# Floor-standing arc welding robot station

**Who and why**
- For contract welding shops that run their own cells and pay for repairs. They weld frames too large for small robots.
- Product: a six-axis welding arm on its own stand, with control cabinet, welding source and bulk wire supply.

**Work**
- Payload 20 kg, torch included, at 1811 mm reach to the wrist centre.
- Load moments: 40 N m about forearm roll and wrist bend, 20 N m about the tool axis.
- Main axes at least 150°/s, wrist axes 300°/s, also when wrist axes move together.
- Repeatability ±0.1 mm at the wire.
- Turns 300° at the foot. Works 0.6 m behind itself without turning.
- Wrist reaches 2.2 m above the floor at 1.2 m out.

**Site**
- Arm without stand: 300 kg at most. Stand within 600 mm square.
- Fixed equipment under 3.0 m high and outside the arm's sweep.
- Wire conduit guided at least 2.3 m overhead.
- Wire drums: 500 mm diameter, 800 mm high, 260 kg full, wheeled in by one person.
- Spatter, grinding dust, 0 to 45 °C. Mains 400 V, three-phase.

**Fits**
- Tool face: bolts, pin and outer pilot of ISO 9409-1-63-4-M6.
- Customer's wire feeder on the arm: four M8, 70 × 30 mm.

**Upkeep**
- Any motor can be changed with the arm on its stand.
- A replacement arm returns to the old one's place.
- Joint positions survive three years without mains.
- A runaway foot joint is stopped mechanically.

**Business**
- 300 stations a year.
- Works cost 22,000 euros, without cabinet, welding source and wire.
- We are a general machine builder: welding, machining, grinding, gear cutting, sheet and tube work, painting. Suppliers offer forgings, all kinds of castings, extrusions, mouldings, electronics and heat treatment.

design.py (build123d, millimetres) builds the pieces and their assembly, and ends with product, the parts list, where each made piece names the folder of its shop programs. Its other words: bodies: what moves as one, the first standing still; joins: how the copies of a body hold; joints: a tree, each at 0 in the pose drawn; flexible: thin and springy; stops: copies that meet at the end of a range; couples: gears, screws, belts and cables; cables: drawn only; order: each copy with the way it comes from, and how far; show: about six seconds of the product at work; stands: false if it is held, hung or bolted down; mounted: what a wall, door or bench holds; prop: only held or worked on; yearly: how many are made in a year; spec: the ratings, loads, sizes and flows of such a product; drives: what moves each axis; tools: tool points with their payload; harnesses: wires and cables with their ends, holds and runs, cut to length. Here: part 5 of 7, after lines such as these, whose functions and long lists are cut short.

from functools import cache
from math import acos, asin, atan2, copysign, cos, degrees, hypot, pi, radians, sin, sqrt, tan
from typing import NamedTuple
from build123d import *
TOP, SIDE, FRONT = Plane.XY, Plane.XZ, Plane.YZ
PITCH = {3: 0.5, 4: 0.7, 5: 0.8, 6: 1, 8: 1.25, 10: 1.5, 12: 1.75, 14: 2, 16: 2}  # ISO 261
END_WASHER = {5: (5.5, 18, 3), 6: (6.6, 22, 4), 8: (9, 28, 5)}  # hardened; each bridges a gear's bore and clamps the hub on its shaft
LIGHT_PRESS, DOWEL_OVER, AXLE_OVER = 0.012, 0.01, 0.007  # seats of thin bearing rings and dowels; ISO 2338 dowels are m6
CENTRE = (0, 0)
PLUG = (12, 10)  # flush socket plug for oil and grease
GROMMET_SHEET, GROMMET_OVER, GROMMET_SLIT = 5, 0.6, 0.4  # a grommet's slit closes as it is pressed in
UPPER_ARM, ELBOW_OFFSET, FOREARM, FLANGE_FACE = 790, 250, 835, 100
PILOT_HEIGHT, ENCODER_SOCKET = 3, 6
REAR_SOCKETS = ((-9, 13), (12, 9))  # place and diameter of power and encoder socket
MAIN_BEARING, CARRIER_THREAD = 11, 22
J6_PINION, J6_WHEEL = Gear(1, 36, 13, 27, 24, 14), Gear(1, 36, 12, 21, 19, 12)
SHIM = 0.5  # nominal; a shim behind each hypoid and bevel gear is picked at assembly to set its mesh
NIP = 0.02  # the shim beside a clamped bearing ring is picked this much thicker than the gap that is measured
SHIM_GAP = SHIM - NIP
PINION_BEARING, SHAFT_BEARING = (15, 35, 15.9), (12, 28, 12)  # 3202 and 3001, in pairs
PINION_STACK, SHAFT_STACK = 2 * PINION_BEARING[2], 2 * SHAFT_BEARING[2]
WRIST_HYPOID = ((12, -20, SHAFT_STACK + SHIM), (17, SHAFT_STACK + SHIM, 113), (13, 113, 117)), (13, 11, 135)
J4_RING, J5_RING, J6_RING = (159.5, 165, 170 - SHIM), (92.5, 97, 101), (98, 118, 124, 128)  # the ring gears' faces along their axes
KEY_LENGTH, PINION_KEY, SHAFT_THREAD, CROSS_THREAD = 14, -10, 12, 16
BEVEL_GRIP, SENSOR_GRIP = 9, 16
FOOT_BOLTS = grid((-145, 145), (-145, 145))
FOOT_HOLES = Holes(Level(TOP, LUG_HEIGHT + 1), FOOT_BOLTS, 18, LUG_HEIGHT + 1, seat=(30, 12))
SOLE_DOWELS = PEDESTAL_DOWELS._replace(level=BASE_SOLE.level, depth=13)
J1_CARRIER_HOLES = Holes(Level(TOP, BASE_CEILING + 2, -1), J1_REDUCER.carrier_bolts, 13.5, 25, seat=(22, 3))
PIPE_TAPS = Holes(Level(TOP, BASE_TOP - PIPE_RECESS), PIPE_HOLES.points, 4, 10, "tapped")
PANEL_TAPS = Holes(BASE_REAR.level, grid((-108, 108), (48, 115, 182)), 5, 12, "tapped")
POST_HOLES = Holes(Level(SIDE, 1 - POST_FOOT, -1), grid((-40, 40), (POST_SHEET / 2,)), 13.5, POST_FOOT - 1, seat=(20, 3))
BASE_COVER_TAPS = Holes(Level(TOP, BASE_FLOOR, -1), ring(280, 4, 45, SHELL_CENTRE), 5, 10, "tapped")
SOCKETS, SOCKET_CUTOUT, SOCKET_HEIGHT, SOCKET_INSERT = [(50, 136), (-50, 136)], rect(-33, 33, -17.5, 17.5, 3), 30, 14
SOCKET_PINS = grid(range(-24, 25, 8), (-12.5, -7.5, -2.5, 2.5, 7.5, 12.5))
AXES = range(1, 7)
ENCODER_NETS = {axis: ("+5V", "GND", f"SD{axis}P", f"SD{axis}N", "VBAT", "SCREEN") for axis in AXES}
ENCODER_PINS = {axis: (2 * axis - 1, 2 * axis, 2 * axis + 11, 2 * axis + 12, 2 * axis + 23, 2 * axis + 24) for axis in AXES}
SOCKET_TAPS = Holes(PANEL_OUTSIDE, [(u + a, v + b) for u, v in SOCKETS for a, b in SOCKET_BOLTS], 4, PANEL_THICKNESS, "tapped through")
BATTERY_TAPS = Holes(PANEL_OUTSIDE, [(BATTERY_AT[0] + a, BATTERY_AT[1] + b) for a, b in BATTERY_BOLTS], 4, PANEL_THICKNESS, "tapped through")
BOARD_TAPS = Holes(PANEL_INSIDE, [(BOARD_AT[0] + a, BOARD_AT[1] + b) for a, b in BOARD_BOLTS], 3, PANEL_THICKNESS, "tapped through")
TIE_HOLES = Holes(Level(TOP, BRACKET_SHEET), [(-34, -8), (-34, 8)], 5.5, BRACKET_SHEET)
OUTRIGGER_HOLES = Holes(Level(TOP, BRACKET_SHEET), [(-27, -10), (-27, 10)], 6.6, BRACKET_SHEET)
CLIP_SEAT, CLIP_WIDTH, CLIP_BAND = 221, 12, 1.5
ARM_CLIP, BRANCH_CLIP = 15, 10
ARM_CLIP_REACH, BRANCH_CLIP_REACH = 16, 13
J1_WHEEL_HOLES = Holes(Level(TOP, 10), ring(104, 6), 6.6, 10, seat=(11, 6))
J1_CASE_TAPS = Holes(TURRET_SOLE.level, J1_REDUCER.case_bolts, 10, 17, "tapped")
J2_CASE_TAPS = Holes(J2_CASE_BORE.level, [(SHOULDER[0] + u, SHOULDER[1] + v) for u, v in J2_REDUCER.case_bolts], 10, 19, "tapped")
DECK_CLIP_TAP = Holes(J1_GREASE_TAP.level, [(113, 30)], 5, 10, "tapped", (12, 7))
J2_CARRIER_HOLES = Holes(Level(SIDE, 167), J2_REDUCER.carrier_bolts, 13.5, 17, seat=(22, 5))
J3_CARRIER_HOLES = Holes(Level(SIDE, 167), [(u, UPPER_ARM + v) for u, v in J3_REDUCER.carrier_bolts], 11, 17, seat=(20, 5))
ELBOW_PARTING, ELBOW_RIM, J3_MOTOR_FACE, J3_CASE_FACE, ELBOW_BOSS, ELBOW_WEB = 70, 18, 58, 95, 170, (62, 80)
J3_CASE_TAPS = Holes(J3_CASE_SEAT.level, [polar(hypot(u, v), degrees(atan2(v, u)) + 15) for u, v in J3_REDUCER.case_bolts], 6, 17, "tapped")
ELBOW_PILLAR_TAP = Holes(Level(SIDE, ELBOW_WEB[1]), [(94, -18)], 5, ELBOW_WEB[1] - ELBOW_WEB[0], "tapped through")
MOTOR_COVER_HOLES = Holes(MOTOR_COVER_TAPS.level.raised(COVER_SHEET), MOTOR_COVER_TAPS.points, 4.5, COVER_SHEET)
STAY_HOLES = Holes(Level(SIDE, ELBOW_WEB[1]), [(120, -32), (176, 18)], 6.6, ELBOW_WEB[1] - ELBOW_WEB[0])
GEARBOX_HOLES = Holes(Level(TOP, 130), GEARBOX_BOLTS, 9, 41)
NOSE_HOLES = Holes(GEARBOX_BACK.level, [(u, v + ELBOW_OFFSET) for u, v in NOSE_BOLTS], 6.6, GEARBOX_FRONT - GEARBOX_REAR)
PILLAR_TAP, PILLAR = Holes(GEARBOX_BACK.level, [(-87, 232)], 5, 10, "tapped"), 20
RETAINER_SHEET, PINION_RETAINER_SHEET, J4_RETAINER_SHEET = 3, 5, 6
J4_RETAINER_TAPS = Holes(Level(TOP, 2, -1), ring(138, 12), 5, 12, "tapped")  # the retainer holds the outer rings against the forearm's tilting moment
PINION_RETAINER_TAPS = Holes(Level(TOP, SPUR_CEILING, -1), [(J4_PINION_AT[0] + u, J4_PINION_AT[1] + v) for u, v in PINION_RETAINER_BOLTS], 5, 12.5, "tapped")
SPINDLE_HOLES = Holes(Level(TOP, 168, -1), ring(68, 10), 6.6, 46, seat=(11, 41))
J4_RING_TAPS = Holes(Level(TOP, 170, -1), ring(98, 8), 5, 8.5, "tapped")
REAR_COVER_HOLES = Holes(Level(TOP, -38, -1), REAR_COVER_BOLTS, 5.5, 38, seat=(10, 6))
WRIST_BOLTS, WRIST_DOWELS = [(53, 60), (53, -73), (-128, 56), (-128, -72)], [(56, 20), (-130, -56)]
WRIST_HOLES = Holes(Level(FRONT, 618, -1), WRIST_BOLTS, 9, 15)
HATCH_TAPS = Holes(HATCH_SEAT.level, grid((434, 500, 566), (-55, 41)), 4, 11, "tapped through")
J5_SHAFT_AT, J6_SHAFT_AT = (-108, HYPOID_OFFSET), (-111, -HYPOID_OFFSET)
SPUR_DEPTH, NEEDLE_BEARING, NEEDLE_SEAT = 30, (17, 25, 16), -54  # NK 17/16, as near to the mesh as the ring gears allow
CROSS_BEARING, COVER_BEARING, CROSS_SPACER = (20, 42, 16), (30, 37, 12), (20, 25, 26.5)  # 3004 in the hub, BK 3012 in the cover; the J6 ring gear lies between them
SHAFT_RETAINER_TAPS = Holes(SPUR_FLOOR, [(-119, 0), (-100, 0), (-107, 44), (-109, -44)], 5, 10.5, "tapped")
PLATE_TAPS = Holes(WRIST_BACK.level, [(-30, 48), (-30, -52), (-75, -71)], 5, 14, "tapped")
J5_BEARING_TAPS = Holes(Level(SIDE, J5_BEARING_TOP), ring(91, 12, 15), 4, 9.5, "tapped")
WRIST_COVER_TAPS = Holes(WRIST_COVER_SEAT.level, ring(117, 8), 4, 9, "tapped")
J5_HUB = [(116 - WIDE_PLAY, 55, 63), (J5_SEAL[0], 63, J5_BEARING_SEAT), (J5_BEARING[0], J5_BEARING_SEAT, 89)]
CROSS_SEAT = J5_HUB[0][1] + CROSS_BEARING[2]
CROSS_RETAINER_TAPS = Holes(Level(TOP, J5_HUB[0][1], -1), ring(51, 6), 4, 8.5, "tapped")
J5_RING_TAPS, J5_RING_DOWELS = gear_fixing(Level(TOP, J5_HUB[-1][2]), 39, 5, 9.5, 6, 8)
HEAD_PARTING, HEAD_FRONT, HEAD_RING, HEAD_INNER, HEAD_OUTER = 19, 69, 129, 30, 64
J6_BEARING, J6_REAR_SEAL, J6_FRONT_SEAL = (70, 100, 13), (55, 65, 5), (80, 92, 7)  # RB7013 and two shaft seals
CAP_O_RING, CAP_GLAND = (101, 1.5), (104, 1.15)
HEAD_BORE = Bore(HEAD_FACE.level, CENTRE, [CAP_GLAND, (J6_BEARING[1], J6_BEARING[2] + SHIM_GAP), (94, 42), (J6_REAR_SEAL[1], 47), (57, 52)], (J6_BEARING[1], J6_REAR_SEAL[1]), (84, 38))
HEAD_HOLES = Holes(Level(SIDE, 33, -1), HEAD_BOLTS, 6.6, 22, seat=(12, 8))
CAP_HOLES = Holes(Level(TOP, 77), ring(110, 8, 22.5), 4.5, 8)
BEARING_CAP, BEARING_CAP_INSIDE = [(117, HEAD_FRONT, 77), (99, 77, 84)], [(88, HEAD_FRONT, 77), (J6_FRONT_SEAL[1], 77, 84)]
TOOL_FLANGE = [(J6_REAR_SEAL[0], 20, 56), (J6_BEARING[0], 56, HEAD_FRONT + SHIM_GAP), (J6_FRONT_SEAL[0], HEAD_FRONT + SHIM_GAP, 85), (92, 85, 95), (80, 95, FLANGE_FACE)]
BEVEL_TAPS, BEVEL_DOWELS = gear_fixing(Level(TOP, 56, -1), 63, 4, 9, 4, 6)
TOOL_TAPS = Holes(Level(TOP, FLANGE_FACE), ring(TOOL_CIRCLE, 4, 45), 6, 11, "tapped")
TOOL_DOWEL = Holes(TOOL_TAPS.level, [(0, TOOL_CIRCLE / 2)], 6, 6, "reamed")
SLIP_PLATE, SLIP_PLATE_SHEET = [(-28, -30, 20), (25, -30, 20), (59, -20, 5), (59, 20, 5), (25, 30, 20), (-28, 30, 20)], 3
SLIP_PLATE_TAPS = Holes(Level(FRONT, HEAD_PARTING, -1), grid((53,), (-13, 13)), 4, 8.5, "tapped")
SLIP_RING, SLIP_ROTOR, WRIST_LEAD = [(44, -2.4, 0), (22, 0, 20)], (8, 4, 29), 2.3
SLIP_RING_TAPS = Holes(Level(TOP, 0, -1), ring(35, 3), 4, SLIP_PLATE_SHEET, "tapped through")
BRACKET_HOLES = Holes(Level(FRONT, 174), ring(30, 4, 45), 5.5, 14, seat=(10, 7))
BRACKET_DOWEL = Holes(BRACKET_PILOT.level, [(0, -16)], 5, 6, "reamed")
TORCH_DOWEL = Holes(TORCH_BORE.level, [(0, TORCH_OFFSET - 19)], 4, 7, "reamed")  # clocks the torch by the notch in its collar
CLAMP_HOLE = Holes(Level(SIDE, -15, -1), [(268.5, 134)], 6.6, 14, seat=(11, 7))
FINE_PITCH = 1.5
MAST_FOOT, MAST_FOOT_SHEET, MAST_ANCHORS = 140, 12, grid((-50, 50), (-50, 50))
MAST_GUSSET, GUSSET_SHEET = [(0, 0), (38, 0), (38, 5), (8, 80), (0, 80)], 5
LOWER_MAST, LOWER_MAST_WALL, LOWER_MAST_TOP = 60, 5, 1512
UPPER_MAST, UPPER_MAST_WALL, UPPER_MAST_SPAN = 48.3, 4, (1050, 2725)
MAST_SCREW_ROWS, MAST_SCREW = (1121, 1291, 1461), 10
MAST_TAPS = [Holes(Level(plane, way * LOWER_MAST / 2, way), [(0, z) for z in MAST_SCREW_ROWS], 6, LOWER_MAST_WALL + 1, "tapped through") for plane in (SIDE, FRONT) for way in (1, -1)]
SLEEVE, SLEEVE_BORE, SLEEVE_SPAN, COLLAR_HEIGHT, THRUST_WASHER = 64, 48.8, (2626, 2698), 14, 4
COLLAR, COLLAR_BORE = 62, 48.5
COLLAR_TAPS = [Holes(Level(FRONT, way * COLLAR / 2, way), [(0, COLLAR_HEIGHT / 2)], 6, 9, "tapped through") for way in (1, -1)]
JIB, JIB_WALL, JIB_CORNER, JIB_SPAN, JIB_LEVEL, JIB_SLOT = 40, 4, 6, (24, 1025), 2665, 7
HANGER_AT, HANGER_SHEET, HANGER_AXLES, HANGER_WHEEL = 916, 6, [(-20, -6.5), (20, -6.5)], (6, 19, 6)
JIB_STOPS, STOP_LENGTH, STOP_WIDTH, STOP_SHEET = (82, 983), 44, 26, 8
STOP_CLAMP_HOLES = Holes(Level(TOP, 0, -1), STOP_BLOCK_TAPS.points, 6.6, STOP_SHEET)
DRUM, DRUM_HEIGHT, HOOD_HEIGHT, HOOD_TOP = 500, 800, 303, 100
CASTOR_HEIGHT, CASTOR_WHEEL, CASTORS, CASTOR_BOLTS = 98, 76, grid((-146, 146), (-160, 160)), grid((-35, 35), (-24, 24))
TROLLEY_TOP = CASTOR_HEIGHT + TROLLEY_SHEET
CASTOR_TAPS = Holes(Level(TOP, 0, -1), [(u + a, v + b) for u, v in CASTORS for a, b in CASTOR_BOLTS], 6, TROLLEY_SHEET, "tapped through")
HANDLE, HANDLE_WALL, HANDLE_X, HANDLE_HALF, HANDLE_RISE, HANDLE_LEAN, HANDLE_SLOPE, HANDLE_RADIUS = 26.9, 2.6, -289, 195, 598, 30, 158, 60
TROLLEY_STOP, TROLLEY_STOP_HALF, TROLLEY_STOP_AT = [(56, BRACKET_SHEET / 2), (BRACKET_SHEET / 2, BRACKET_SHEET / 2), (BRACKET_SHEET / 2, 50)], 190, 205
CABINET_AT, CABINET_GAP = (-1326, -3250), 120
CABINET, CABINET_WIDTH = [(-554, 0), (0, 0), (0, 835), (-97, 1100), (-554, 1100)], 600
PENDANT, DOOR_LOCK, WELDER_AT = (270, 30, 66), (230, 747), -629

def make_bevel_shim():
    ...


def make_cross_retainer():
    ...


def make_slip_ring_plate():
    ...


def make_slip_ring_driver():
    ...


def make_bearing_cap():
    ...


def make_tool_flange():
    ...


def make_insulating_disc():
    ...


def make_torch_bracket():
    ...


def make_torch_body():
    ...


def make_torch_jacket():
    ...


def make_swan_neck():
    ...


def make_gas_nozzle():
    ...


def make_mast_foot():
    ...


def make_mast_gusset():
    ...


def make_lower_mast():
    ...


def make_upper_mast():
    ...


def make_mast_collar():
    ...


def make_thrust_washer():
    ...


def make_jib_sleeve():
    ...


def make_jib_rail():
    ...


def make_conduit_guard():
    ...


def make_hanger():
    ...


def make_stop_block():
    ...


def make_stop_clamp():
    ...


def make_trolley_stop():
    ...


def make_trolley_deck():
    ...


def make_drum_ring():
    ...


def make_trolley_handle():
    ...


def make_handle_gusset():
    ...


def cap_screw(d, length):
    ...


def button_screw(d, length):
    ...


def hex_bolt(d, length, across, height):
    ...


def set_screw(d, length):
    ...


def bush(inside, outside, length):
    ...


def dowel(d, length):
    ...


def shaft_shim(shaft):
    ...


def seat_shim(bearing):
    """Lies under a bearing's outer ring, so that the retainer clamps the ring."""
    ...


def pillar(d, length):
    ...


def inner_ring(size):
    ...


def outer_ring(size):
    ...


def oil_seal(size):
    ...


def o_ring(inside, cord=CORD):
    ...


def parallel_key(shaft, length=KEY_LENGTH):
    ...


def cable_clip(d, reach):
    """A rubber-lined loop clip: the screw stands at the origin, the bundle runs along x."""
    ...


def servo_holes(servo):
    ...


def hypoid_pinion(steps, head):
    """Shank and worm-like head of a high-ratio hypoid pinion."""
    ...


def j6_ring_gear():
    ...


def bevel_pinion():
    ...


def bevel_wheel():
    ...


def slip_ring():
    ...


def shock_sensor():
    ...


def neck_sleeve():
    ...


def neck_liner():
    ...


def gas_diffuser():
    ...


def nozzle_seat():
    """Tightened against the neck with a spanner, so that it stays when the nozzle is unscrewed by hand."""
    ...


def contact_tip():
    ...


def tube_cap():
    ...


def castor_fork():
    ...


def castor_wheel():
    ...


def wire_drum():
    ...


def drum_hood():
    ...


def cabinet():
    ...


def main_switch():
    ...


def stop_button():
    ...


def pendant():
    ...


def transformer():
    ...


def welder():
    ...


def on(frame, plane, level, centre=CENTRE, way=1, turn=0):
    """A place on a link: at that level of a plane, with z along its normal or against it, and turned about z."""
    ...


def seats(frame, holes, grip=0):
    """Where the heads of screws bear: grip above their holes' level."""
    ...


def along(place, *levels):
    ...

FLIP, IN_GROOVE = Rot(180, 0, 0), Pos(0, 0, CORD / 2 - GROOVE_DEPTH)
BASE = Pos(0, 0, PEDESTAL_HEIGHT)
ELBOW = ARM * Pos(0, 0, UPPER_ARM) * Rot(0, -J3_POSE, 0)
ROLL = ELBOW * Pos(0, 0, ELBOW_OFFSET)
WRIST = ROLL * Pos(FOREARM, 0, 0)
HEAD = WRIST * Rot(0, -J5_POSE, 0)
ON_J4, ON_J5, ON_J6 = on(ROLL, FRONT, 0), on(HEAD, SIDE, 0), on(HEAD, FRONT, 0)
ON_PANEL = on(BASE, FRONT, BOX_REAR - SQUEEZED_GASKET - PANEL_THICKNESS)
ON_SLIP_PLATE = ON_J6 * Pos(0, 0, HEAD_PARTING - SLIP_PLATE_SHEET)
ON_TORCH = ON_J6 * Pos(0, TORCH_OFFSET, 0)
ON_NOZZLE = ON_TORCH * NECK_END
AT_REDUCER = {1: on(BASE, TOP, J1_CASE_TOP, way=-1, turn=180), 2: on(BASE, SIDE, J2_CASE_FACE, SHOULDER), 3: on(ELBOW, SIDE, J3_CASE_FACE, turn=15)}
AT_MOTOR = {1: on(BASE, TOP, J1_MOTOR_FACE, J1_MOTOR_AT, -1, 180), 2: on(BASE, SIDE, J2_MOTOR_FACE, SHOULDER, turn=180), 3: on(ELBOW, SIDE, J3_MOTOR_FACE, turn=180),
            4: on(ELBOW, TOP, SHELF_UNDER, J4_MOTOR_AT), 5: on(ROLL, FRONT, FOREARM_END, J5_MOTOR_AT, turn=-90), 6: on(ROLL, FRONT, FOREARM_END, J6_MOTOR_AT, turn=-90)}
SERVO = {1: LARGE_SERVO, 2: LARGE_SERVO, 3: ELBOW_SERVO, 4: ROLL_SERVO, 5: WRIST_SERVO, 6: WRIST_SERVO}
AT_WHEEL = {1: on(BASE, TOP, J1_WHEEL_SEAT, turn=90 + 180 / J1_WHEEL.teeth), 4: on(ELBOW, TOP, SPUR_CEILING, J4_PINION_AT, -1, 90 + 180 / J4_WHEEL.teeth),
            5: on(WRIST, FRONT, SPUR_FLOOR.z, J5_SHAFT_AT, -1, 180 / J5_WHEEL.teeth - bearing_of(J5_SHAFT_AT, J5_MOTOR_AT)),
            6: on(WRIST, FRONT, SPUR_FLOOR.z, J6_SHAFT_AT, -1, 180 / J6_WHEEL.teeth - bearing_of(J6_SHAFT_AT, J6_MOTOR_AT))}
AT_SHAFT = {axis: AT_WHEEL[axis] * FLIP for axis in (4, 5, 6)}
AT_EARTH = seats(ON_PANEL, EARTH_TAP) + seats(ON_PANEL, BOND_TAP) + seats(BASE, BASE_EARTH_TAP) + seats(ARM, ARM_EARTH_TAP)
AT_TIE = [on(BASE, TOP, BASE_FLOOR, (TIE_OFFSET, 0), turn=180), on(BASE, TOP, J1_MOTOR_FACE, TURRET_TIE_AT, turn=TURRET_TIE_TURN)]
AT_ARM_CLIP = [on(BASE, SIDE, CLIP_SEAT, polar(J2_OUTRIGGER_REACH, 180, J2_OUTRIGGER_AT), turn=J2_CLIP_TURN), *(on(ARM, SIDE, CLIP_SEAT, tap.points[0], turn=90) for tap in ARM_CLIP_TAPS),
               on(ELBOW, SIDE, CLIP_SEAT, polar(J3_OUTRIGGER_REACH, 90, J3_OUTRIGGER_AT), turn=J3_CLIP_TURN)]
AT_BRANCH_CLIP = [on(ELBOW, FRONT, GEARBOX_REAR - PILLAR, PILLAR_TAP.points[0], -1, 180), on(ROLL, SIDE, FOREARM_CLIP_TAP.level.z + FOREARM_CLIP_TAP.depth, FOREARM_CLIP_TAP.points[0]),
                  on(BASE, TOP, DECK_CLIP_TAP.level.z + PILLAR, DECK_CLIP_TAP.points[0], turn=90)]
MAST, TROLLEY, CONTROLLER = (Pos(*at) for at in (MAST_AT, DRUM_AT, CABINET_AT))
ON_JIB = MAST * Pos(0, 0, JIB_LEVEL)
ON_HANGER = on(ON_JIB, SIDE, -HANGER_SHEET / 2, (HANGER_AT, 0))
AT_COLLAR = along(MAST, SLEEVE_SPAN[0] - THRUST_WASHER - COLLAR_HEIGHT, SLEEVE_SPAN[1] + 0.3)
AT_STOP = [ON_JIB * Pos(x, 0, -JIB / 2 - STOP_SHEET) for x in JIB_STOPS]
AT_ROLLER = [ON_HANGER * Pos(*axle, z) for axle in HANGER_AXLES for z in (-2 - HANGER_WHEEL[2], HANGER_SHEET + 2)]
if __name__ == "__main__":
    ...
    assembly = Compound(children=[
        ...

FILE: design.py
        AT_WHEEL[6] * Pos(0, 0, J6_WHEEL.length + END_WASHER[5][2]) * cap_screw(5, 12),  # J6 wheel screw-1
        AT_SHAFT[6] * hypoid_pinion(*WRIST_HYPOID),  # J6 hypoid pinion-1
        AT_SHAFT[6] * Pos(0, 0, SHAFT_STACK) * shaft_shim(SHAFT_BEARING[0]),  # J6 shaft shim-1
        AT_SHAFT[6] * Pos(0, 0, SHAFT_STACK - NIP) * seat_shim(SHAFT_BEARING),  # J6 seat shim-1
        AT_SHAFT[6] * Pos(0, 0, PINION_KEY) * parallel_key(J6_WHEEL.bore),  # J6 wheel key-1
        *[at * inner_ring(SHAFT_BEARING) for at in along(AT_SHAFT[6], 0, SHAFT_BEARING[2])],  # J6 shaft bearing inner
        *[at * outer_ring(SHAFT_BEARING) for at in along(AT_SHAFT[6], 0, SHAFT_BEARING[2])],  # J6 shaft bearing outer
        on(WRIST, FRONT, NEEDLE_SEAT, J6_SHAFT_AT, -1) * bush(NEEDLE_BEARING[0] + 0.04, *NEEDLE_BEARING[1:]),  # J6 needle bearing-1
        ON_J5 * Pos(0, 0, J5_HUB[0][1]) * inner_ring(CROSS_BEARING),  # Cross shaft bearing inner-1
        ON_J5 * Pos(0, 0, J5_HUB[0][1]) * outer_ring(CROSS_BEARING),  # Cross shaft bearing outer-1
        ON_J5 * Pos(0, 0, CROSS_SEAT - NIP) * seat_shim(CROSS_BEARING),  # Cross seat shim-1
        ON_J5 * Pos(0, 0, J5_HUB[0][1] - RETAINER_SHEET) * make_cross_retainer(),  # Cross retainer-1
        *[at * button_screw(4, 10) for at in seats(ON_J5, CROSS_RETAINER_TAPS, RETAINER_SHEET)],  # Cross retainer screw
        ON_J5 * bevel_pinion(),  # Bevel pinion-1
        ON_J5 * Pos(0, 0, CROSS_SEAT) * bush(*CROSS_SPACER),  # Cross shaft spacer-1
        *[at * shaft_shim(CROSS_BEARING[0]) for at in along(ON_J5, J5_HUB[0][1] - SHIM, J6_RING[0] - SHIM)],  # Cross shaft shim
        ON_J5 * j6_ring_gear(),  # J6 ring gear-1
        ON_J5 * Pos(0, 0, J6_RING[2]) * bush(*END_WASHER[6]),  # J6 ring washer-1
        ON_J5 * Pos(0, 0, J6_RING[2] + END_WASHER[6][2]) * cap_screw(6, 16),  # J6 ring screw-1
        ON_J6 * Pos(0, 0, HEAD_FRONT - HEAD_BORE.steps[3][1]) * oil_seal(J6_REAR_SEAL),  # J6 rear seal-1
        ON_J6 * Pos(0, 0, HEAD_FRONT - CAP_GLAND[1] + CAP_O_RING[1] / 2) * o_ring(*CAP_O_RING),  # Cap O ring-1
        ON_J6 * make_bearing_cap(),  # Bearing cap-1
        *[at * cap_screw(4, 16) for at in seats(ON_J6, CAP_HOLES)],  # Bearing cap screw
        ON_J6 * Pos(0, 0, BEARING_CAP[-1][2]) * FLIP * oil_seal(J6_FRONT_SEAL),  # J6 front seal-1
        ON_J6 * Pos(0, 0, TOOL_FLANGE[1][1]) * inner_ring(J6_BEARING),  # J6 bearing inner-1
        ON_J6 * Pos(0, 0, TOOL_FLANGE[1][1]) * outer_ring(J6_BEARING),  # J6 bearing outer-1
        ON_J6 * Pos(0, 0, TOOL_FLANGE[1][1] - SHIM_GAP) * seat_shim(J6_BEARING),  # J6 outer shim-1
        ON_J6 * Pos(0, 0, HEAD_FRONT - NIP) * bush(J6_BEARING[0] + 0.1, J6_FRONT_SEAL[0], SHIM),  # J6 inner shim-1
        ON_J6 * make_tool_flange(),  # Tool flange-1
        ON_J6 * Pos(0, 0, BEVEL_TAPS.level.z - SHIM) * make_bevel_shim(),  # Bevel shim-1
        ON_J6 * bevel_wheel(),  # Bevel wheel-1
        *[at * cap_screw(4, 16) for at in seats(ON_J6, BEVEL_TAPS, BEVEL_GRIP)],  # Bevel wheel screw
        *[at * dowel(BEVEL_DOWELS.d, 12) for at in seats(ON_J6, BEVEL_DOWELS, -BEVEL_DOWELS.depth)],  # Bevel wheel dowel
        ON_SLIP_PLATE * make_slip_ring_plate(),  # Slip ring plate-1
        *[at * button_screw(4, 10) for at in seats(HEAD, SLIP_PLATE_TAPS, SLIP_PLATE_SHEET)],  # Slip plate screw
        ON_SLIP_PLATE * slip_ring(),  # Slip ring-1
        *[at * button_screw(4, 6) for at in seats(ON_SLIP_PLATE, SLIP_RING_TAPS, -SLIP_RING[0][1])],  # Slip ring screw
        ON_SLIP_PLATE * Pos(0, 0, SLIP_ROTOR[1]) * bush(0, SLIP_ROTOR[0], SLIP_ROTOR[2] - SLIP_ROTOR[1]),  # Slip ring rotor-1
        ON_SLIP_PLATE * Pos(0, 0, SLIP_ROTOR[2] - 1 - GROMMET_SHEET) * make_slip_ring_driver(),  # Slip ring driver-1
        # Torch
        seats(ON_J6, TOOL_DOWEL, -TOOL_DOWEL.depth)[0] * bush(0, 6, 16),  # Tool dowel-1
        ON_J6 * Pos(0, 0, FLANGE_FACE) * make_insulating_disc(),  # Insulating disc-1
        ON_J6 * shock_sensor(),  # Shock sensor-1

        *[at * cap_screw(6, 25) for at in seats(ON_J6, TOOL_TAPS, SENSOR_GRIP)],  # Sensor screw
        HEAD * make_torch_bracket(),  # Torch bracket-1
        seats(HEAD, BRACKET_DOWEL, -BRACKET_DOWEL.depth)[0] * dowel(BRACKET_DOWEL.d, 12),  # Bracket dowel-1
        seats(HEAD, TORCH_DOWEL, -TORCH_DOWEL.depth)[0] * dowel(TORCH_DOWEL.d, 12),  # Torch dowel-1
        *[at * cap_screw(5, 25) for at in seats(HEAD, BRACKET_HOLES)],  # Bracket screw
        *[at * cap_screw(6, 35) for at in seats(HEAD, CLAMP_HOLE)],  # Clamp screw
        ON_TORCH * make_torch_body(),  # Torch body-1
        ON_TORCH * make_swan_neck(),  # Swan neck-1
        ON_TORCH * make_torch_jacket(),  # Torch jacket-1
        ON_TORCH * neck_sleeve(),  # Neck sleeve-1
        ON_TORCH * neck_liner(),  # Neck liner-1
        ON_NOZZLE * gas_diffuser(),  # Gas diffuser-1
        ON_NOZZLE * nozzle_seat(),  # Nozzle seat-1
        ON_NOZZLE * contact_tip(),  # Contact tip-1
        ON_NOZZLE * make_gas_nozzle(),  # Gas nozzle-1
        # Harness clips
        AT_ARM_CLIP[0] * cable_clip(ARM_CLIP, ARM_CLIP_REACH),  # Arm clip-1
        AT_ARM_CLIP[1] * cable_clip(ARM_CLIP, ARM_CLIP_REACH),  # Arm clip-2
        AT_ARM_CLIP[2] * cable_clip(ARM_CLIP, ARM_CLIP_REACH),  # Arm clip-3
        AT_ARM_CLIP[3] * cable_clip(ARM_CLIP, ARM_CLIP_REACH),  # Arm clip-4
        AT_BRANCH_CLIP[0] * cable_clip(BRANCH_CLIP, BRANCH_CLIP_REACH),  # Branch clip-1
        AT_BRANCH_CLIP[1] * cable_clip(BRANCH_CLIP, BRANCH_CLIP_REACH),  # Branch clip-2
        AT_BRANCH_CLIP[2] * cable_clip(BRANCH_CLIP, BRANCH_CLIP_REACH),  # Branch clip-3
        AT_ARM_CLIP[0] * Pos(0, 0, 2 * CLIP_BAND) * cap_screw(5, 10),  # Clip screw-1
        AT_ARM_CLIP[1] * Pos(0, 0, 2 * CLIP_BAND) * cap_screw(5, 10),  # Clip screw-2
        AT_ARM_CLIP[2] * Pos(0, 0, 2 * CLIP_BAND) * cap_screw(5, 10),  # Clip screw-3
        AT_ARM_CLIP[3] * Pos(0, 0, 2 * CLIP_BAND) * cap_screw(5, 10),  # Clip screw-4
        AT_BRANCH_CLIP[0] * Pos(0, 0, 2 * CLIP_BAND) * cap_screw(5, 10),  # Clip screw-5
        AT_BRANCH_CLIP[1] * Pos(0, 0, 2 * CLIP_BAND) * cap_screw(5, 10),  # Clip screw-6
        AT_BRANCH_CLIP[2] * Pos(0, 0, 2 * CLIP_BAND) * cap_screw(5, 10),  # Clip screw-7
        seats(ELBOW, PILLAR_TAP)[0] * pillar(5, PILLAR),  # Clip pillar-1
        seats(BASE, DECK_CLIP_TAP)[0] * pillar(5, PILLAR),  # Clip pillar-2
        on(ELBOW, SIDE, ELBOW_WEB[0], ELBOW_PILLAR_TAP.points[0], -1) * pillar(5, PILLAR),  # Clip pillar-3
        # Mast and jib
        MAST * make_mast_foot(),  # Mast foot-1
        MAST * make_lower_mast(),  # Lower mast-1
        *[at * make_mast_gusset() for at in [on(MAST * Rot(0, 0, angle), SIDE, -GUSSET_SHEET / 2, (LOWER_MAST / 2, MAST_FOOT_SHEET)) for angle in range(0, 360, 90)]],  # Mast gusset
        MAST * make_upper_mast(),  # Upper mast-1
        MAST * Pos(0, 0, UPPER_MAST_SPAN[1]) * tube_cap(),  # Mast cap-1
        *[at * hex_bolt(6, MAST_SCREW, 10, 4) for at in [seat for taps in MAST_TAPS for seat in seats(MAST, taps, MAST_SCREW - (LOWER_MAST - UPPER_MAST) / 2)]],  # Mast screw
        *[at * make_mast_collar() for at in AT_COLLAR],  # Mast collar
        *[at * set_screw(6, 6) for at in [seats(collar, taps, 6 - (COLLAR - UPPER_MAST) / 2)[0] for collar in AT_COLLAR for taps in COLLAR_TAPS]],  # Collar screw
        AT_COLLAR[0] * Pos(0, 0, COLLAR_HEIGHT) * make_thrust_washer(),  # Thrust washer-1
        MAST * make_jib_sleeve(),  # Jib sleeve-1
        ON_JIB * make_jib_rail(),  # Jib rail-1
        MAST * make_conduit_guard(),  # Conduit guard-1
        *[at * make_stop_clamp() for at in AT_STOP],  # Stop clamp
        *[at * make_stop_block() for at in [stop * Pos(0, 0, STOP_SHEET + JIB_WALL) for stop in AT_STOP]],  # Stop block
        *[at * button_screw(6, 20) for at in [seat for stop in AT_STOP for seat in seats(stop, STOP_CLAMP_HOLES)]],  # Stop screw
        ON_HANGER * make_hanger(),  # Hanger-1
        *[at * bush(0, HANGER_WHEEL[0] + AXLE_OVER, 30) for at in [ON_HANGER * Pos(*axle, HANGER_SHEET / 2 - 15) for axle in HANGER_AXLES]],  # Hanger axle
        *[at * bush(*HANGER_WHEEL) for at in AT_ROLLER],  # Hanger roller
        # Trolley, drum and cabinets
        TROLLEY * Pos(0, TROLLEY_STOP_AT, 0) * make_trolley_stop(),  # Trolley stop-1
        TROLLEY * Pos(0, 0, CASTOR_HEIGHT) * make_trolley_deck(),  # Trolley deck-1
        TROLLEY * Pos(0, 0, TROLLEY_TOP) * make_drum_ring(),  # Drum ring-1
        TROLLEY * Pos(HANDLE_X, 0, TROLLEY_TOP) * make_trolley_handle(),  # Trolley handle-1
        *[at * make_handle_gusset() for at in [on(TROLLEY, SIDE, y - GUSSET_SHEET / 2, (HANDLE_X + HANDLE / 2, TROLLEY_TOP)) for y in (-HANDLE_HALF, HANDLE_HALF)]],  # Handle gusset
        *[at * castor_fork() for at in [TROLLEY * Pos(*spot) for spot in CASTORS]],  # Castor fork
        *[at * castor_wheel() for at in [TROLLEY * Pos(*spot) for spot in CASTORS]],  # Castor wheel
        *[at * button_screw(6, 12) for at in seats(TROLLEY * Pos(0, 0, CASTOR_HEIGHT), CASTOR_TAPS, 4)],  # Castor screw
        TROLLEY * Pos(0, 0, TROLLEY_TOP) * wire_drum(),  # Wire drum-1
        TROLLEY * Pos(0, 0, TROLLEY_TOP + DRUM_HEIGHT) * drum_hood(),  # Drum hood-1
        CONTROLLER * cabinet(),  # Cabinet-1
        CONTROLLER * main_switch(),  # Main switch-1
        on(CONTROLLER, FRONT, 2, DOOR_LOCK) * bush(0, 28, 13),  # Door lock-1
        CONTROLLER * stop_button(),  # Stop button-1
        CONTROLLER * pendant(),  # Pendant-1
        CONTROLLER * Pos(0, CABINET_WIDTH / 2 + CABINET_GAP, 0) * transformer(),  # Transformer-1
        CONTROLLER * Pos(WELDER_AT, -CABINET_WIDTH / 2 - CABINET_GAP, 0) * welder(),  # Welder-1
    ])


# ---- The product
WHITE, YELLOW, CREAM, BLUE, MOTOR_PAINT = "#f2f2ee paint", "#f5ee14 paint", "#f7f3b0 paint", "#1414e6 paint", "#e4e3da paint"
MOTOR_NAME = {axis: f"AC servo motor {rating}, 200 V, with shaft oil seal, 24 V spring brake and absolute encoder for 3.6 V back-up" for axis, rating in (
    (1, "2.7 kW 12 N m at stall, to 4000 rpm"), (2, "2.7 kW 12 N m at stall, to 4000 rpm"), (3, "1.8 kW 8 N m at stall, to 4000 rpm"), (4, "750 W 2.2 N m at stall, to 5000 rpm"), (5, "500 W 1.2 N m at stall, to 6000 rpm"), (6, "500 W 1.2 N m at stall, to 6000 rpm"))}
REDUCER_NAME = {1: "hollow cycloidal reducer, RV-100C class, 36.75:1, 980 N m, with main bearings and centre gear",
                2: "cycloidal reducer, RV-125N class, 121:1, 1225 N m, with main bearings and input gear",
                3: "cycloidal reducer, RV-42N class, 126:1, 412 N m, with main bearings and input gear",
                4: "hypoid reducer set 45:1, lapped pinion and 148 mm ring gear",
                5: "hypoid reducer set 45:1, lapped pinion and 100 mm flanged ring gear",
                6: "hypoid reducer set 45:1, lapped pinion and 100 mm ring gear with splined hub and journal"}
BEVEL_NAME = "spiral bevel reducer set 35:28, module 2.5, lapped pinion with splined shaft, and wheel"
SLIP_RING_NAME = "capsule slip ring 22 mm with flange and flying leads, two gold-on-gold ways of 2 A, to 250 rpm"
CONTROLLER_NAME = "six-axis robot controller, 3 kVA, with main switch, stop button and teach pendant"
ARM_GRAMS, STATION_GRAMS, DRUM_GRAMS = 250000, 2500 + 82000 + 23000 + 36000 + 235000, 260000
COUNTS = {
    "Foot bolt": len(FOOT_HOLES.points), "Pipe screw": len(PIPE_TAPS.points), "Panel screw": len(PANEL_TAPS.points),
    "Socket screw": len(SOCKET_TAPS.points), "Battery box screw": len(BATTERY_TAPS.points), "Earth washer": len(AT_EARTH), "Earth screw": len(AT_EARTH), "Board spacer": 4,
    "Board screw": len(BOARD_TAPS.points), "Base tie screw": len(TIE_HOLES.points), "J1 main bearing": 2, "J1 case screw": len(J1_CASE_TAPS.points),
    "J1 carrier screw": len(J1_CARRIER_HOLES.points), "J1 wheel screw": len(J1_WHEEL_HOLES.points), "Grease plug": 3,
    "Turret tie screw": len(TIE_HOLES.points), "Shoulder outrigger screw": len(OUTRIGGER_HOLES.points), "J1 motor bearing": 2,
    "J1 motor screw": len(servo_holes(SERVO[1]).points), "J2 main bearing": 2, "J2 case screw": len(J2_CASE_TAPS.points),
    "J2 carrier washer": len(J2_CARRIER_HOLES.points), "J2 carrier screw": len(J2_CARRIER_HOLES.points), "J2 motor bearing": 2,
    "J2 motor screw": len(servo_holes(SERVO[2]).points), "Arm plug": 2, "J3 main bearing": 2, "J3 case screw": len(J3_CASE_TAPS.points),
    "J3 carrier washer": len(J3_CARRIER_HOLES.points), "J3 carrier screw": len(J3_CARRIER_HOLES.points), "J3 motor bearing": 2,
    "J3 motor screw": len(servo_holes(SERVO[3]).points), "Stay washer": 2, "Stay screw": len(STAY_HOLES.points),
    "Motor cover screw": len(MOTOR_COVER_HOLES.points), "Elbow outrigger screw": len(OUTRIGGER_HOLES.points), "Gearbox screw": len(GEARBOX_HOLES.points),
    "Gearbox dowel": 2, "Nose screw": len(NOSE_HOLES.points), "Spindle retainer screw": len(J4_RETAINER_TAPS.points),
    "Gearbox cover screw": len(REAR_COVER_HOLES.points), "Pinion retainer screw": len(PINION_RETAINER_TAPS.points), "J4 motor bearing": 2,
    "J4 motor screw": len(servo_holes(SERVO[4]).points), "J4 shaft bearing inner": 2, "J4 shaft bearing outer": 2, "J4 bearing inner": 2,
    "J4 bearing outer": 2, "J4 ring screw": len(J4_RING_TAPS.points), "Forearm screw": len(SPINDLE_HOLES.points),
    "Forearm cover screw": len(HATCH_TAPS.points), "Motor plate screw": len(PLATE_TAPS.points), "Wrist screw": len(WRIST_HOLES.points), "Wrist dowel": 2,
    "Shaft retainer screw": len(SHAFT_RETAINER_TAPS.points), "Wrist cover screw": len(WRIST_COVER_TAPS.points), "J5 motor bearing": 2,
    "J5 motor screw": len(servo_holes(SERVO[5]).points), "J5 shaft bearing inner": 2, "J5 shaft bearing outer": 2,
    "J5 bearing screw": len(J5_BEARING_TAPS.points), "J5 ring screw": len(J5_RING_TAPS.points), "Head screw": len(HEAD_HOLES.points),
    "J6 motor bearing": 2, "J6 motor screw": len(servo_holes(SERVO[6]).points), "J6 shaft bearing inner": 2, "J6 shaft bearing outer": 2,
    "Cross retainer screw": len(CROSS_RETAINER_TAPS.points), "Cross shaft shim": 2, "J5 ring dowel": 2, "Bevel wheel dowel": 2, "Post screw": len(POST_HOLES.points),
    "Bearing cap screw": len(CAP_HOLES.points), "Bevel wheel screw": len(BEVEL_TAPS.points), "Sensor screw": len(TOOL_TAPS.points),
    "Bracket screw": len(BRACKET_HOLES.points), "Clamp screw": len(CLAMP_HOLE.points), "Mast gusset": 4, "Mast screw": 12, "Mast collar": 2,
    "Collar screw": 4, "Stop clamp": 2, "Stop block": 2, "Stop screw": 4, "Hanger axle": 2, "Hanger roller": 4, "Handle gusset": 2, "Castor fork": 4,
    "Castor wheel": 4, "Castor screw": len(CASTOR_TAPS.points), "Foot dowel": len(SOLE_DOWELS.points), "Base cover screw": len(BASE_COVER_TAPS.points),
    "Slip plate screw": len(SLIP_PLATE_TAPS.points), "Slip ring screw": len(SLIP_RING_TAPS.points)}


def every(*names):
    """Copies by name: a name without a number stands for all copies of that piece."""
    return [copy for name in names for copy in ([name] if name[0] == "@" or "-" in name else [f"{name}-{k + 1}" for k in range(COUNTS.get(name, 1))])]


def unit(name, grams, finish="steel", threads=()):
    return {"bought": name, "grams": grams, "finish": finish} | ({"threads": threads} if threads else {})


def rubber(name):
    return {"bought": name, "material": "rubber NBR", "finish": "black rubber"}


def tapped(points, d, start, end, male=False, pitch=None):
    return [{"male": male, "d": d, "pitch": pitch or PITCH[d], "from": [u, v, start], "to": [u, v, end]} for u, v in points]


def seal_bolt(d, length):
    return unit(f"seal bolt M{d} x {length} with an O-ring under its head", d + 2, "zinc steel", tapped([CENTRE], d, 0, -length, male=True))


def socket_plug():
    d, length = PLUG
    return unit(f"socket plug M{d} x {length} with sealing coat", 6, "zinc steel", tapped([CENTRE], d, 0, -length, male=True))


def shim_ring(inside, outside):
    return unit(f"shim ring {inside} x {outside} x {SHIM}, from a set in steps of 0.02", round(0.003 * (outside ** 2 - inside ** 2), 1))


def shaft_thread(servo):
    return tapped([CENTRE], servo.end_screw, servo.reach, servo.reach - 2.5 * servo.end_screw)


def shank_thread(pinion):
    start = pinion[0][0][1]
    return tapped([CENTRE], 5, start, start + SHAFT_THREAD)


def carrier_threads(reducer):
    return tapped(reducer.carrier_bolts, reducer.carrier_thread, reducer.length, reducer.length - CARRIER_THREAD)


def fine_thread(size, male):
    return tapped([CENTRE], *size, male, FINE_PITCH)


def spot(frame, x=0, y=0, z=0):
    return list((frame * Pos(x, y, z)).position)


def way(frame, x=0, y=0, z=0):
    return list((frame * Pos(x, y, z)).position - frame.position)


def hinge(name, parent, child, place, limits=None, pose=0):
    """A hinge about the place's z axis."""
    joint = {"name": name, "type": "hinge", "on": parent, "moves": child, "at": spot(place), "axis": way(place, z=1)}
    return joint | ({"range": [limit - pose for limit in limits]} if limits else {})


def spur_pair(axis, wheel_joint, pinion, wheel):
    return {"follows": f"J{axis} rotor", "drive": wheel_joint, "ratio": -wheel.teeth / pinion.teeth, "between": every(f"J{axis} pinion", f"J{axis} wheel")}


def gear_unit(follows, drive, ratio, *between):
    return {"follows": follows, "drive": drive, "ratio": ratio, "between": every(*between), "unit": True}


def drive(axis, rated, peak, speed):
    return {"joint": f"J{axis}", "by": every(f"J{axis} stator", f"J{axis} rotor"), "rated": rated, "peak": peak, "speed": speed, "brake": True}


def joined(how, holder, *names):
    return [[copy, *every(holder), how] for copy in every(*names)]


def put(source, travel, *items):
    """One step for each item, all from one side; the names in a tuple go in together."""
    return [{"put": every(*item) if isinstance(item, tuple) else every(item), "from": source, "travel": travel} for item in items]


def put_round(copies, *moves):
    """One step for each copy, which comes in round a corner: its own move first, then the common one."""
    common, *own = moves
    return [{"put": [copy], "path": [common, move]} for copy, move in zip(every(copies), own)]


def group(name, first, *steps):
    return {"group": name, "steps": [{"put": every(*first) if isinstance(first, tuple) else every(first)}, *steps]}


def rings(name, copy=1):
    return f"{name} inner-{copy}", f"{name} outer-{copy}"


def motor_group(axis, *on_shaft):
    parts = tuple(f"J{axis} {part}" for part in ("motor", "stator", "brake", "encoder", "encoder cap", "motor bearing", "motor seal", "rotor"))
    return group(f"J{axis} motor", parts, *put(way(AT_MOTOR[axis], z=1), 130, *(f"J{axis} {part}" for part in ("motor O ring", *on_shaft))))


def reducer_group(axis, *steps):
    parts = tuple(f"J{axis} {part}" for part in ("reducer case", "main bearing", "reducer carrier", "cycloid stage"))
    return group(f"J{axis} reducer", parts, *steps, *put(way(AT_REDUCER[axis], z=-1), 30, f"J{axis} case O ring"), *put(way(AT_REDUCER[axis], z=1), 30, f"J{axis} carrier O ring"))


def shaft_group(axis):
    bearing = f"J{axis} shaft bearing"
    return group(f"J{axis} shaft", f"J{axis} hypoid pinion", *put(way(AT_SHAFT[axis], z=-1), 70, f"J{axis} shaft shim", rings(bearing, 2), rings(bearing, 1)), *put(way(AT_SHAFT[axis], x=1), 30, f"J{axis} wheel key"))


UP, DOWN, LEFT, RIGHT = way(BASE, z=1), way(BASE, z=-1), way(BASE, y=1), way(BASE, y=-1)
AHEAD, BEHIND = way(BASE, x=1), way(BASE, x=-1)
OVER, UNDER, FORE, AFT = way(ELBOW, z=1), way(ELBOW, z=-1), way(ELBOW, x=1), way(ELBOW, x=-1)
TOOL_SIDE, WRIST_SIDE = way(HEAD, x=1), way(HEAD, x=-1)
PINION = ("pinion", "pinion washer", "pinion screw")
# Every screw goes in with medium threadlocker, but for the plugs, the earth screws and the torch's clamp screw
ORDER = [
    {"put": ["Floor plate-1"]}, *put(UP, 50, "Column", "Top plate", "Foot dowel"),
    # The waist is built on its head, from the turret down to the base
    group("centre gear", "J1 centre gear", *put(UP, 50, "J1 wheel", "J1 wheel screw", rings("J1 wheel bearing"))),
    # On the bench press: the bearing goes into the carrier by its outer ring; a tube through the reducer's hollow then backs the inner ring for the gear
    reducer_group(1, *put(UP, 50, rings("J1 gear bearing"), "@centre gear")),
    group("foot", "Base", *put(UP, 200, "Pipe O ring", "Cable pipe", "Pipe screw", "Post dowel", "Stop post", "Post screw"), *put(BEHIND, 60, "J1 outlet plug", "Earth washer-3", "Earth screw-3")),
    group("base cover", "Base cover", *put(UP, 100, "Tie bracket-1", "Base tie screw")),
    group("waist", "Turret", *put(DOWN, 260, "Stop pin-1", "Waist grommet", "J1 pipe seal", "J1 bearing spring", "@J1 reducer", "J1 case screw", "@foot", "J1 carrier screw", "@base cover", "Base cover screw")),
    *put(UP, 60, "@waist"), *put_round("Foot bolt", way(BASE, z=60), *(way(BASE, x, y) for x, y in FOOT_BOLTS)),
    motor_group(1, *PINION), *put(UP, 350, "Grease plug-1", "Grease plug-2", "Tie bracket-2", "Turret tie screw", "Clip pillar-2", "Branch clip-3", "Clip screw-7", "@J1 motor", "J1 motor screw"),
    # Shoulder
    reducer_group(2), *put(RIGHT, 220, "@J2 reducer", "J2 case screw", "Shoulder outrigger", "Shoulder outrigger screw"),
    motor_group(2, "input gear", "draw bolt"), *put(LEFT, 420, "Grease plug-3", "@J2 motor", "J2 motor screw"),
    group("upper arm", "Upper arm", *put(LEFT, 60, "Stop pin-2", "Stop buffer", "Stop bolt"), *put(RIGHT, 100, "Arm plug", "Earth washer-4", "Earth screw-4")),
    *put(RIGHT, 160, "@upper arm", "J2 carrier washer", "J2 carrier screw"),
    # Elbow and J4 gearbox
    shaft_group(4),
    group("gearbox", "Gearbox", *put(FORE, 110, "J4 rear seal"), *put(LEFT, 40, "J4 drain plug", "J4 filler plug"), *put(RIGHT, 40, "J4 oil gauge"),
          *put(UNDER, 130, "J4 seat shim", "@J4 shaft", "Pinion retainer", "Pinion retainer screw", "J4 wheel", "J4 wheel washer", "J4 wheel screw", "Sump O ring")),
    group("nose", "Gearbox nose", *put(AFT, 110, "J4 outer shim", rings("J4 bearing", 2), rings("J4 bearing", 1), "Spindle retainer", "Spindle retainer screw"),
          *put(AFT, 110, "J4 inner shim", "Spindle", "J4 ring shim", "J4 ring gear", "J4 ring screw", "Nose O ring"), *put(FORE, 30, "J4 front seal")),
    reducer_group(3), motor_group(3, "input gear", "draw bolt"), motor_group(4, *PINION),
    group("elbow", "Elbow housing", *put(RIGHT, 80, "@J3 reducer", "Stop ring", "J3 case screw"), *put(AFT, 40, "J3 inlet plug"), *put(OVER, 290, "Gearbox dowel", "@gearbox", "Gearbox screw"),
          *put(FORE, 120, "@nose"), *put(AFT, 300, "Nose screw", "Clip pillar-1"), *put(UNDER, 220, "@J4 motor", "J4 motor screw"),
          *put(LEFT, 260, "Clip pillar-3", "@J3 motor", "J3 motor screw"), *put(RIGHT, 140, "Elbow outrigger", "Elbow outrigger screw")),
    *put(LEFT, 500, "@elbow"), *put(RIGHT, 130, "J3 carrier washer", "J3 carrier screw"),
    group("forearm", "Forearm", *put(AFT, 30, "Wear sleeve", "Forearm O ring")), *put(FORE, 100, "@forearm"), *put(AFT, 350, "Forearm screw"),
    # The harness goes in while the forearm's front is open
    *put(RIGHT, 80, *(f"{name}-{k}" for k in (1, 2, 3, 4) for name in ("Arm clip", "Clip screw"))),
    *put(AFT, 60, "Branch clip-1", "Clip screw-5"), *put(FORE, 80, "Branch clip-2"), *put_round("Clip screw-6", way(ROLL, y=-30), way(ROLL, 80)),
    # Wrist
    shaft_group(5), shaft_group(6), motor_group(5, *PINION), motor_group(6, *PINION),
    group("hub", "J5 hub", *put(LEFT, 90, "Cross seat shim", rings("Cross shaft bearing"), "Cross retainer", "Cross retainer screw", "Cross shaft shim-1", "Bevel pinion", "Hub O ring"),
          *put(RIGHT, 60, "J5 ring dowel", "Cross shaft spacer", "Cross shaft shim-2")),
    group("wrist cover", "Wrist cover", *put(LEFT, 20, "Cover bearing")),
    group("motor plate", "Motor plate", *put(AFT, 150, "@J5 motor", "J5 motor screw", "@J6 motor", "J6 motor screw")),
    group("bearing cap", "Bearing cap", *put(TOOL_SIDE, 20, "J6 front seal")),
    group("flange", "Tool flange", *put(WRIST_SIDE, 80, "@bearing cap", "J6 inner shim", rings("J6 bearing"), "Bevel wheel dowel", "Bevel shim", "Bevel wheel", "Bevel wheel screw")),
    group("head", "Wrist head", *put(TOOL_SIDE, 70, "J6 rear seal", "J6 outer shim", "Cap O ring", "@flange", "Bearing cap screw"), *put(way(HEAD, z=-1), 30, "Head plug"),
          *put(WRIST_SIDE, 100, "Slip ring plate", "Slip plate screw", ("Slip ring", "Slip ring rotor"), "Slip ring screw"), *put(TOOL_SIDE, 80, "Slip ring driver")),
    group("wrist", "Wrist body", *put(RIGHT, 80, "J5 seal", "J5 outer shim", rings("J5 bearing"), "J5 retainer", "J5 bearing screw"), *put(LEFT, 200, "@hub"),
          *put(RIGHT, 80, "J5 inner shim", "J5 ring shim", "J5 ring gear", "J5 ring screw"), *put(OVER, 30, "Wrist plug"),
          *put(AFT, 180, "J5 needle bearing", "J6 needle bearing", "J5 seat shim", "J6 seat shim", "@J5 shaft", "@J6 shaft", "Shaft retainer", "Shaft retainer screw", "J5 wheel", "J5 wheel washer", "J5 wheel screw",
               "J6 wheel", "J6 wheel washer", "J6 wheel screw", "Wrist dowel", "Wrist O ring", "@motor plate", "Motor plate screw"),
          *put(RIGHT, 60, "J6 ring gear", "J6 ring washer", "J6 ring screw", "Wrist gasket", "@wrist cover", "Wrist cover screw", "Wrist oil gauge"), *put(FORE, 40, "Wrist grommet"), *put(LEFT, 150, "@head", "Head screw")),
    *put(FORE, 160, "@wrist"), *put_round("Wrist screw", way(ROLL, -60), *(way(ROLL, 0, 3 * y, z) for y, z in WRIST_BOLTS)),
    # Connector plate and covers
    group("panel", "Connector plate", *put(BEHIND, 60, "Power socket", "Signal socket", "Socket screw", "Battery box", "Battery box screw", "Earth washer-1", "Earth screw-1"),
          *put(AHEAD, 100, "Earth washer-2", "Earth screw-2", "Board spacer", "Encoder board", "Board screw", "Panel gasket")),
    *put(BEHIND, 200, "@panel", "Panel screw"),
    group("gearbox cover", "Gearbox cover", *put(FORE, 50, "Gearbox grommet")),
    *put(AFT, 60, "@gearbox cover", "Gearbox cover screw"), *put(RIGHT, 40, "Hatch gasket", "Forearm cover", "Forearm cover screw"),
    group("motor cover", "Motor cover", *put(FORE, 30, "Hose guide"), *put(RIGHT, 30, "Cover stay")),
    *put(UNDER, 170, "@motor cover"), *put(LEFT, 80, "Motor cover screw"), *put(RIGHT, 180, "Stay washer", "Stay screw"),
    # Torch
    group("torch", "Torch body", *put(TOOL_SIDE, 40, "Swan neck"), *put(way(ON_NOZZLE, z=1), 90, "Gas diffuser"), {"put": ["Neck sleeve-1"], "along": "Swan neck-1"},
          *put(WRIST_SIDE, 90, "Torch jacket"), *put(way(ON_NOZZLE, z=1), 90, "Nozzle seat", "Contact tip", "Gas nozzle"), {"put": ["Neck liner-1"], "in_place": "threaded"}),
    group("sensor", "Shock sensor", *put(WRIST_SIDE, 30, "Insulating disc")),
    group("bracket", "Torch bracket", *put(WRIST_SIDE, 20, "Bracket dowel"), *put(TOOL_SIDE, 20, "Torch dowel")),
    *put(TOOL_SIDE, 80, "Tool dowel", "@sensor", "Sensor screw", "@bracket", "Bracket screw", "@torch"), *put(LEFT, 60, "Clamp screw"),
    # Mast, trolley and cabinets
    group("hanger", "Hanger", *put(LEFT, 30, "Hanger axle", ("Hanger roller-1", "Hanger roller-3")), *put(RIGHT, 30, ("Hanger roller-2", "Hanger roller-4"))),
    group("jib", "Jib sleeve", *put(AHEAD, 30, "Jib rail"), *put(RIGHT, 30, "Conduit guard"), *put(AHEAD, 1000, "Stop block-1", "@hanger", "Stop block-2"), *put(DOWN, 40, "Stop clamp", "Stop screw")),
    group("mast", "Mast foot", *put(UP, 500, "Lower mast", "Mast gusset", "Upper mast"),
          *(step for k, side in enumerate((RIGHT, LEFT, AHEAD, BEHIND)) for step in put(side, 60, tuple(every("Mast screw")[3 * k:3 * k + 3]))),
          *put(UP, 180, "Mast collar-1"), *put(AHEAD, 30, "Collar screw-1"), *put(BEHIND, 30, "Collar screw-2"),
          *put(UP, 180, "Thrust washer", "@jib", "Mast collar-2", "Mast cap"), *put(AHEAD, 30, "Collar screw-3"), *put(BEHIND, 30, "Collar screw-4")),
    group("trolley", "Trolley deck", *put(UP, 60, "Drum ring", "Trolley handle", "Handle gusset"),
          *put(DOWN, 110, *zip(every("Castor fork"), every("Castor wheel")), "Castor screw"), *put(UP, 900, "Wire drum", "Drum hood")),
    *put(UP, 100, "@mast", "Trolley stop", "@trolley", ("Cabinet", "Main switch", "Door lock", "Stop button", "Pendant"), "Transformer", "Welder"),
]


# ---- Wiring
# 400 V mains feed the fused transformer, and its 200 V the controller. The two floor cables from the controller to the base's sockets,
# the welder's own mains lead, and the feeder with its conduit and hose pack are laid on site and are left out, simplified;
# the feeder bolts to the elbow's equipment face, and the hose pack's holder to the forearm's flange
# Rails; all come from the controller through the two sockets on the base:
#   motors    0 to 200 V, three phases, one amplifier an axis; 9 A for J1 and J2, 7 A for J3, 3.5 A for J4, 2.4 A for J5 and J6; three times that for seconds
#   brakes    24 V, one output an axis; 0.9 A for J1 to J3, 0.4 A for J4 to J6; the stop buttons open the amplifiers' contactor and these outputs
#   encoders  5 V 0.6 A and one serial pair an axis, through the signal socket and the encoder board
#   back-up   3.6 V from the battery box, through the encoder board's fuse and diode, keeps the turn counts while the supply is off; while it is on,
#             the higher 5 V feeds this rail and the cell rests. An encoder draws 1 mA while its axis is turned and 30 uA at rest: five years on the cell.
#             The controller reads the cell on the SENSE line, and warns under 3.2 V
#   screens   each encoder cable's drain wire has a pin at both ends; the board joins them to the earthed connector plate through its four metal spacers
#   earth     one wire from the power socket to each motor, to the connector plate, to the base and to the upper arm; the pedestal lies bare against the base's feet
#   sensor    24 V 20 mA from the signal socket, up the arm and through the wrist's slip ring to the shock sensor's closed contact, and back to the controller's stop input
MOTOR_AMPS = {1: 9, 2: 9, 3: 7, 4: 3.5, 5: 2.4, 6: 2.4}
PHASES = {"U": "red", "V": "white", "W": "black", "PE": "green-yellow"}
BRAKE_LEADS = {"BK": "yellow", "BKC": "blue"}
FRAME_EARTHS = {"PE": ("earth", "AWG14 PTFE"), "PEB": ("base earth", "AWG14 PTFE"), "PEA": ("arm earth", "AWG16 PTFE flex")}
POWER_NETS = [f"{lead}{axis}" for axis in AXES for lead in (*PHASES, *BRAKE_LEADS)] + list(FRAME_EARTHS)
SENSOR_LEADS = {"+24V": "brown", "SHOCK": "black"}
MOTOR_LINK = {1: BASE, 2: BASE, 3: ELBOW, 4: ELBOW, 5: ROLL, 6: ROLL}


def contacts(socket, centre, names, first=0):
    """The crimp contacts at the back of a bulkhead socket."""
    pins = {name: spot(ON_PANEL, centre[0] + u, centre[1] + v, SOCKET_INSERT) for name, (u, v) in zip(names, SOCKET_PINS[first:])}
    return {"on": socket, "by": "ferrule", "at": spot(ON_PANEL, *centre, SOCKET_INSERT), "out": AHEAD, "pins": pins, "keyed": "pins for power, female contacts for signals"}


def angled_plug(axis, part, kind, y, z, leaves):
    place = AT_MOTOR[axis]
    return {"on": f"J{axis} {part}-1", "by": kind, "at": spot(place, 0, y, z), "out": way(place, y=1), "exit": way(MOTOR_LINK[axis], *leaves), "keyed": "by the length of its branch"}

def power_plug(axis, *leaves):
    servo = SERVO[axis]
    return angled_plug(axis, "motor", "M23 6" if axis < 4 else "M12 power 6", servo.frame / 2 + servo.socket[1], servo.socket[2] - servo.length, leaves)


def brake_plug(axis, *leaves):
    servo = SERVO[axis]
    return angled_plug(axis, "motor", "M12 2", servo.frame / 2 + servo.socket[1], -servo.brake_socket - 2, leaves)


def encoder_plug(axis, *leaves):
    (width, height), length = SERVO[axis].cap, SERVO[axis].length
    return angled_plug(axis, "encoder cap", "M12 8" if axis < 4 else "M8 6", width / 2 + ENCODER_SOCKET, -length - 0.45 * height, leaves)


def rear_plug(axis, socket):
    """The wrist motors are plugged from behind, through the forearm's hatch."""
    place, servo = AT_MOTOR[axis], SERVO[axis]
    return {"on": f"J{axis} encoder cap-1", "by": ("M12 power 6", "M8 6")[socket], "at": spot(place, REAR_SOCKETS[socket][0], 0, -servo.length - servo.cap[1] - ENCODER_SOCKET),
            "out": AFT, "exit": LEFT, "keyed": "by the length of its branch", "after": "Wrist screw-4"}


def wrist_plug(side, mate):
    """The lead that bends with J5 is changed by itself: it parts from the arm's harness inside the forearm."""
    return {"on": "Forearm-1", "by": "JST SM 2", "at": spot(ROLL, 485, 42, 22), "out": way(ROLL, -side), "mates": mate, "after": "Wrist screw-4"}


def clip_hold(copy, place, d, reach):
    return {"by": copy, "at": spot(place, 0, reach, d / 2 + CLIP_BAND), "along": way(place, 1)}


def tie_hold(k, height):
    return {"tie": f"Tie bracket-{k}", "at": spot(AT_TIE[k - 1], 10.5, 0, height), "along": way(AT_TIE[k - 1], z=1)}


def led(frame, *points):
    return [spot(frame, *point) for point in points]


def sleeved(*via):
    """A closed sleeve of silicone-coated glass is the wires' second insulation, and sheds weld spatter."""
    return {"via": list(via), "cover": "grey sleeve"}


def motor_wires(axis):
    size, brake = ("AWG16", 0.9) if axis < 4 else ("AWG20", 0.4)
    end, first = (f"brake {axis}", 1) if SERVO[axis].brake_socket else (f"motor {axis}", 5)
    return [*([f"{lead}{axis}", f"power.{lead}{axis}", f"motor {axis}.{pin}", f"{size} PTFE flex 600 V {colour}", MOTOR_AMPS[axis] * (lead != "PE")] for pin, (lead, colour) in enumerate(PHASES.items(), 1)),
            *([f"{lead}{axis}", f"power.{lead}{axis}", f"{end}.{pin}", f"AWG22 PTFE flex {colour}", brake] for pin, (lead, colour) in enumerate(BRAKE_LEADS.items(), first))]


def sensor_wires(start, end, first_pins=(1, 2)):
    return [[net, f"{start}.{first}", f"{end}.{pin}", f"AWG26 PTFE flex {colour}", 0.02] for pin, (first, (net, colour)) in enumerate(zip(first_pins, SENSOR_LEADS.items()), 1)]


def encoder_cable(axis):
    """Supply and data are twisted pairs; the back-up core is paired with the screen's drain wire."""
    cores = zip(ENCODER_NETS[axis], ENCODER_PINS[axis], ("red", "black", "white", "brown", "grey", "green"), (0.1, 0.1, 0.02, 0.02, 0.001, 0))
    return {"kind": "3x2x0.14 screened robot cable, twisted pairs, for torsion", "d": 4.2, "from": "board", "to": f"encoder {axis}",
            "cores": [[net, str(pad), str(pin), colour, amps] for pin, (net, pad, colour, amps) in enumerate(cores, 1)]}
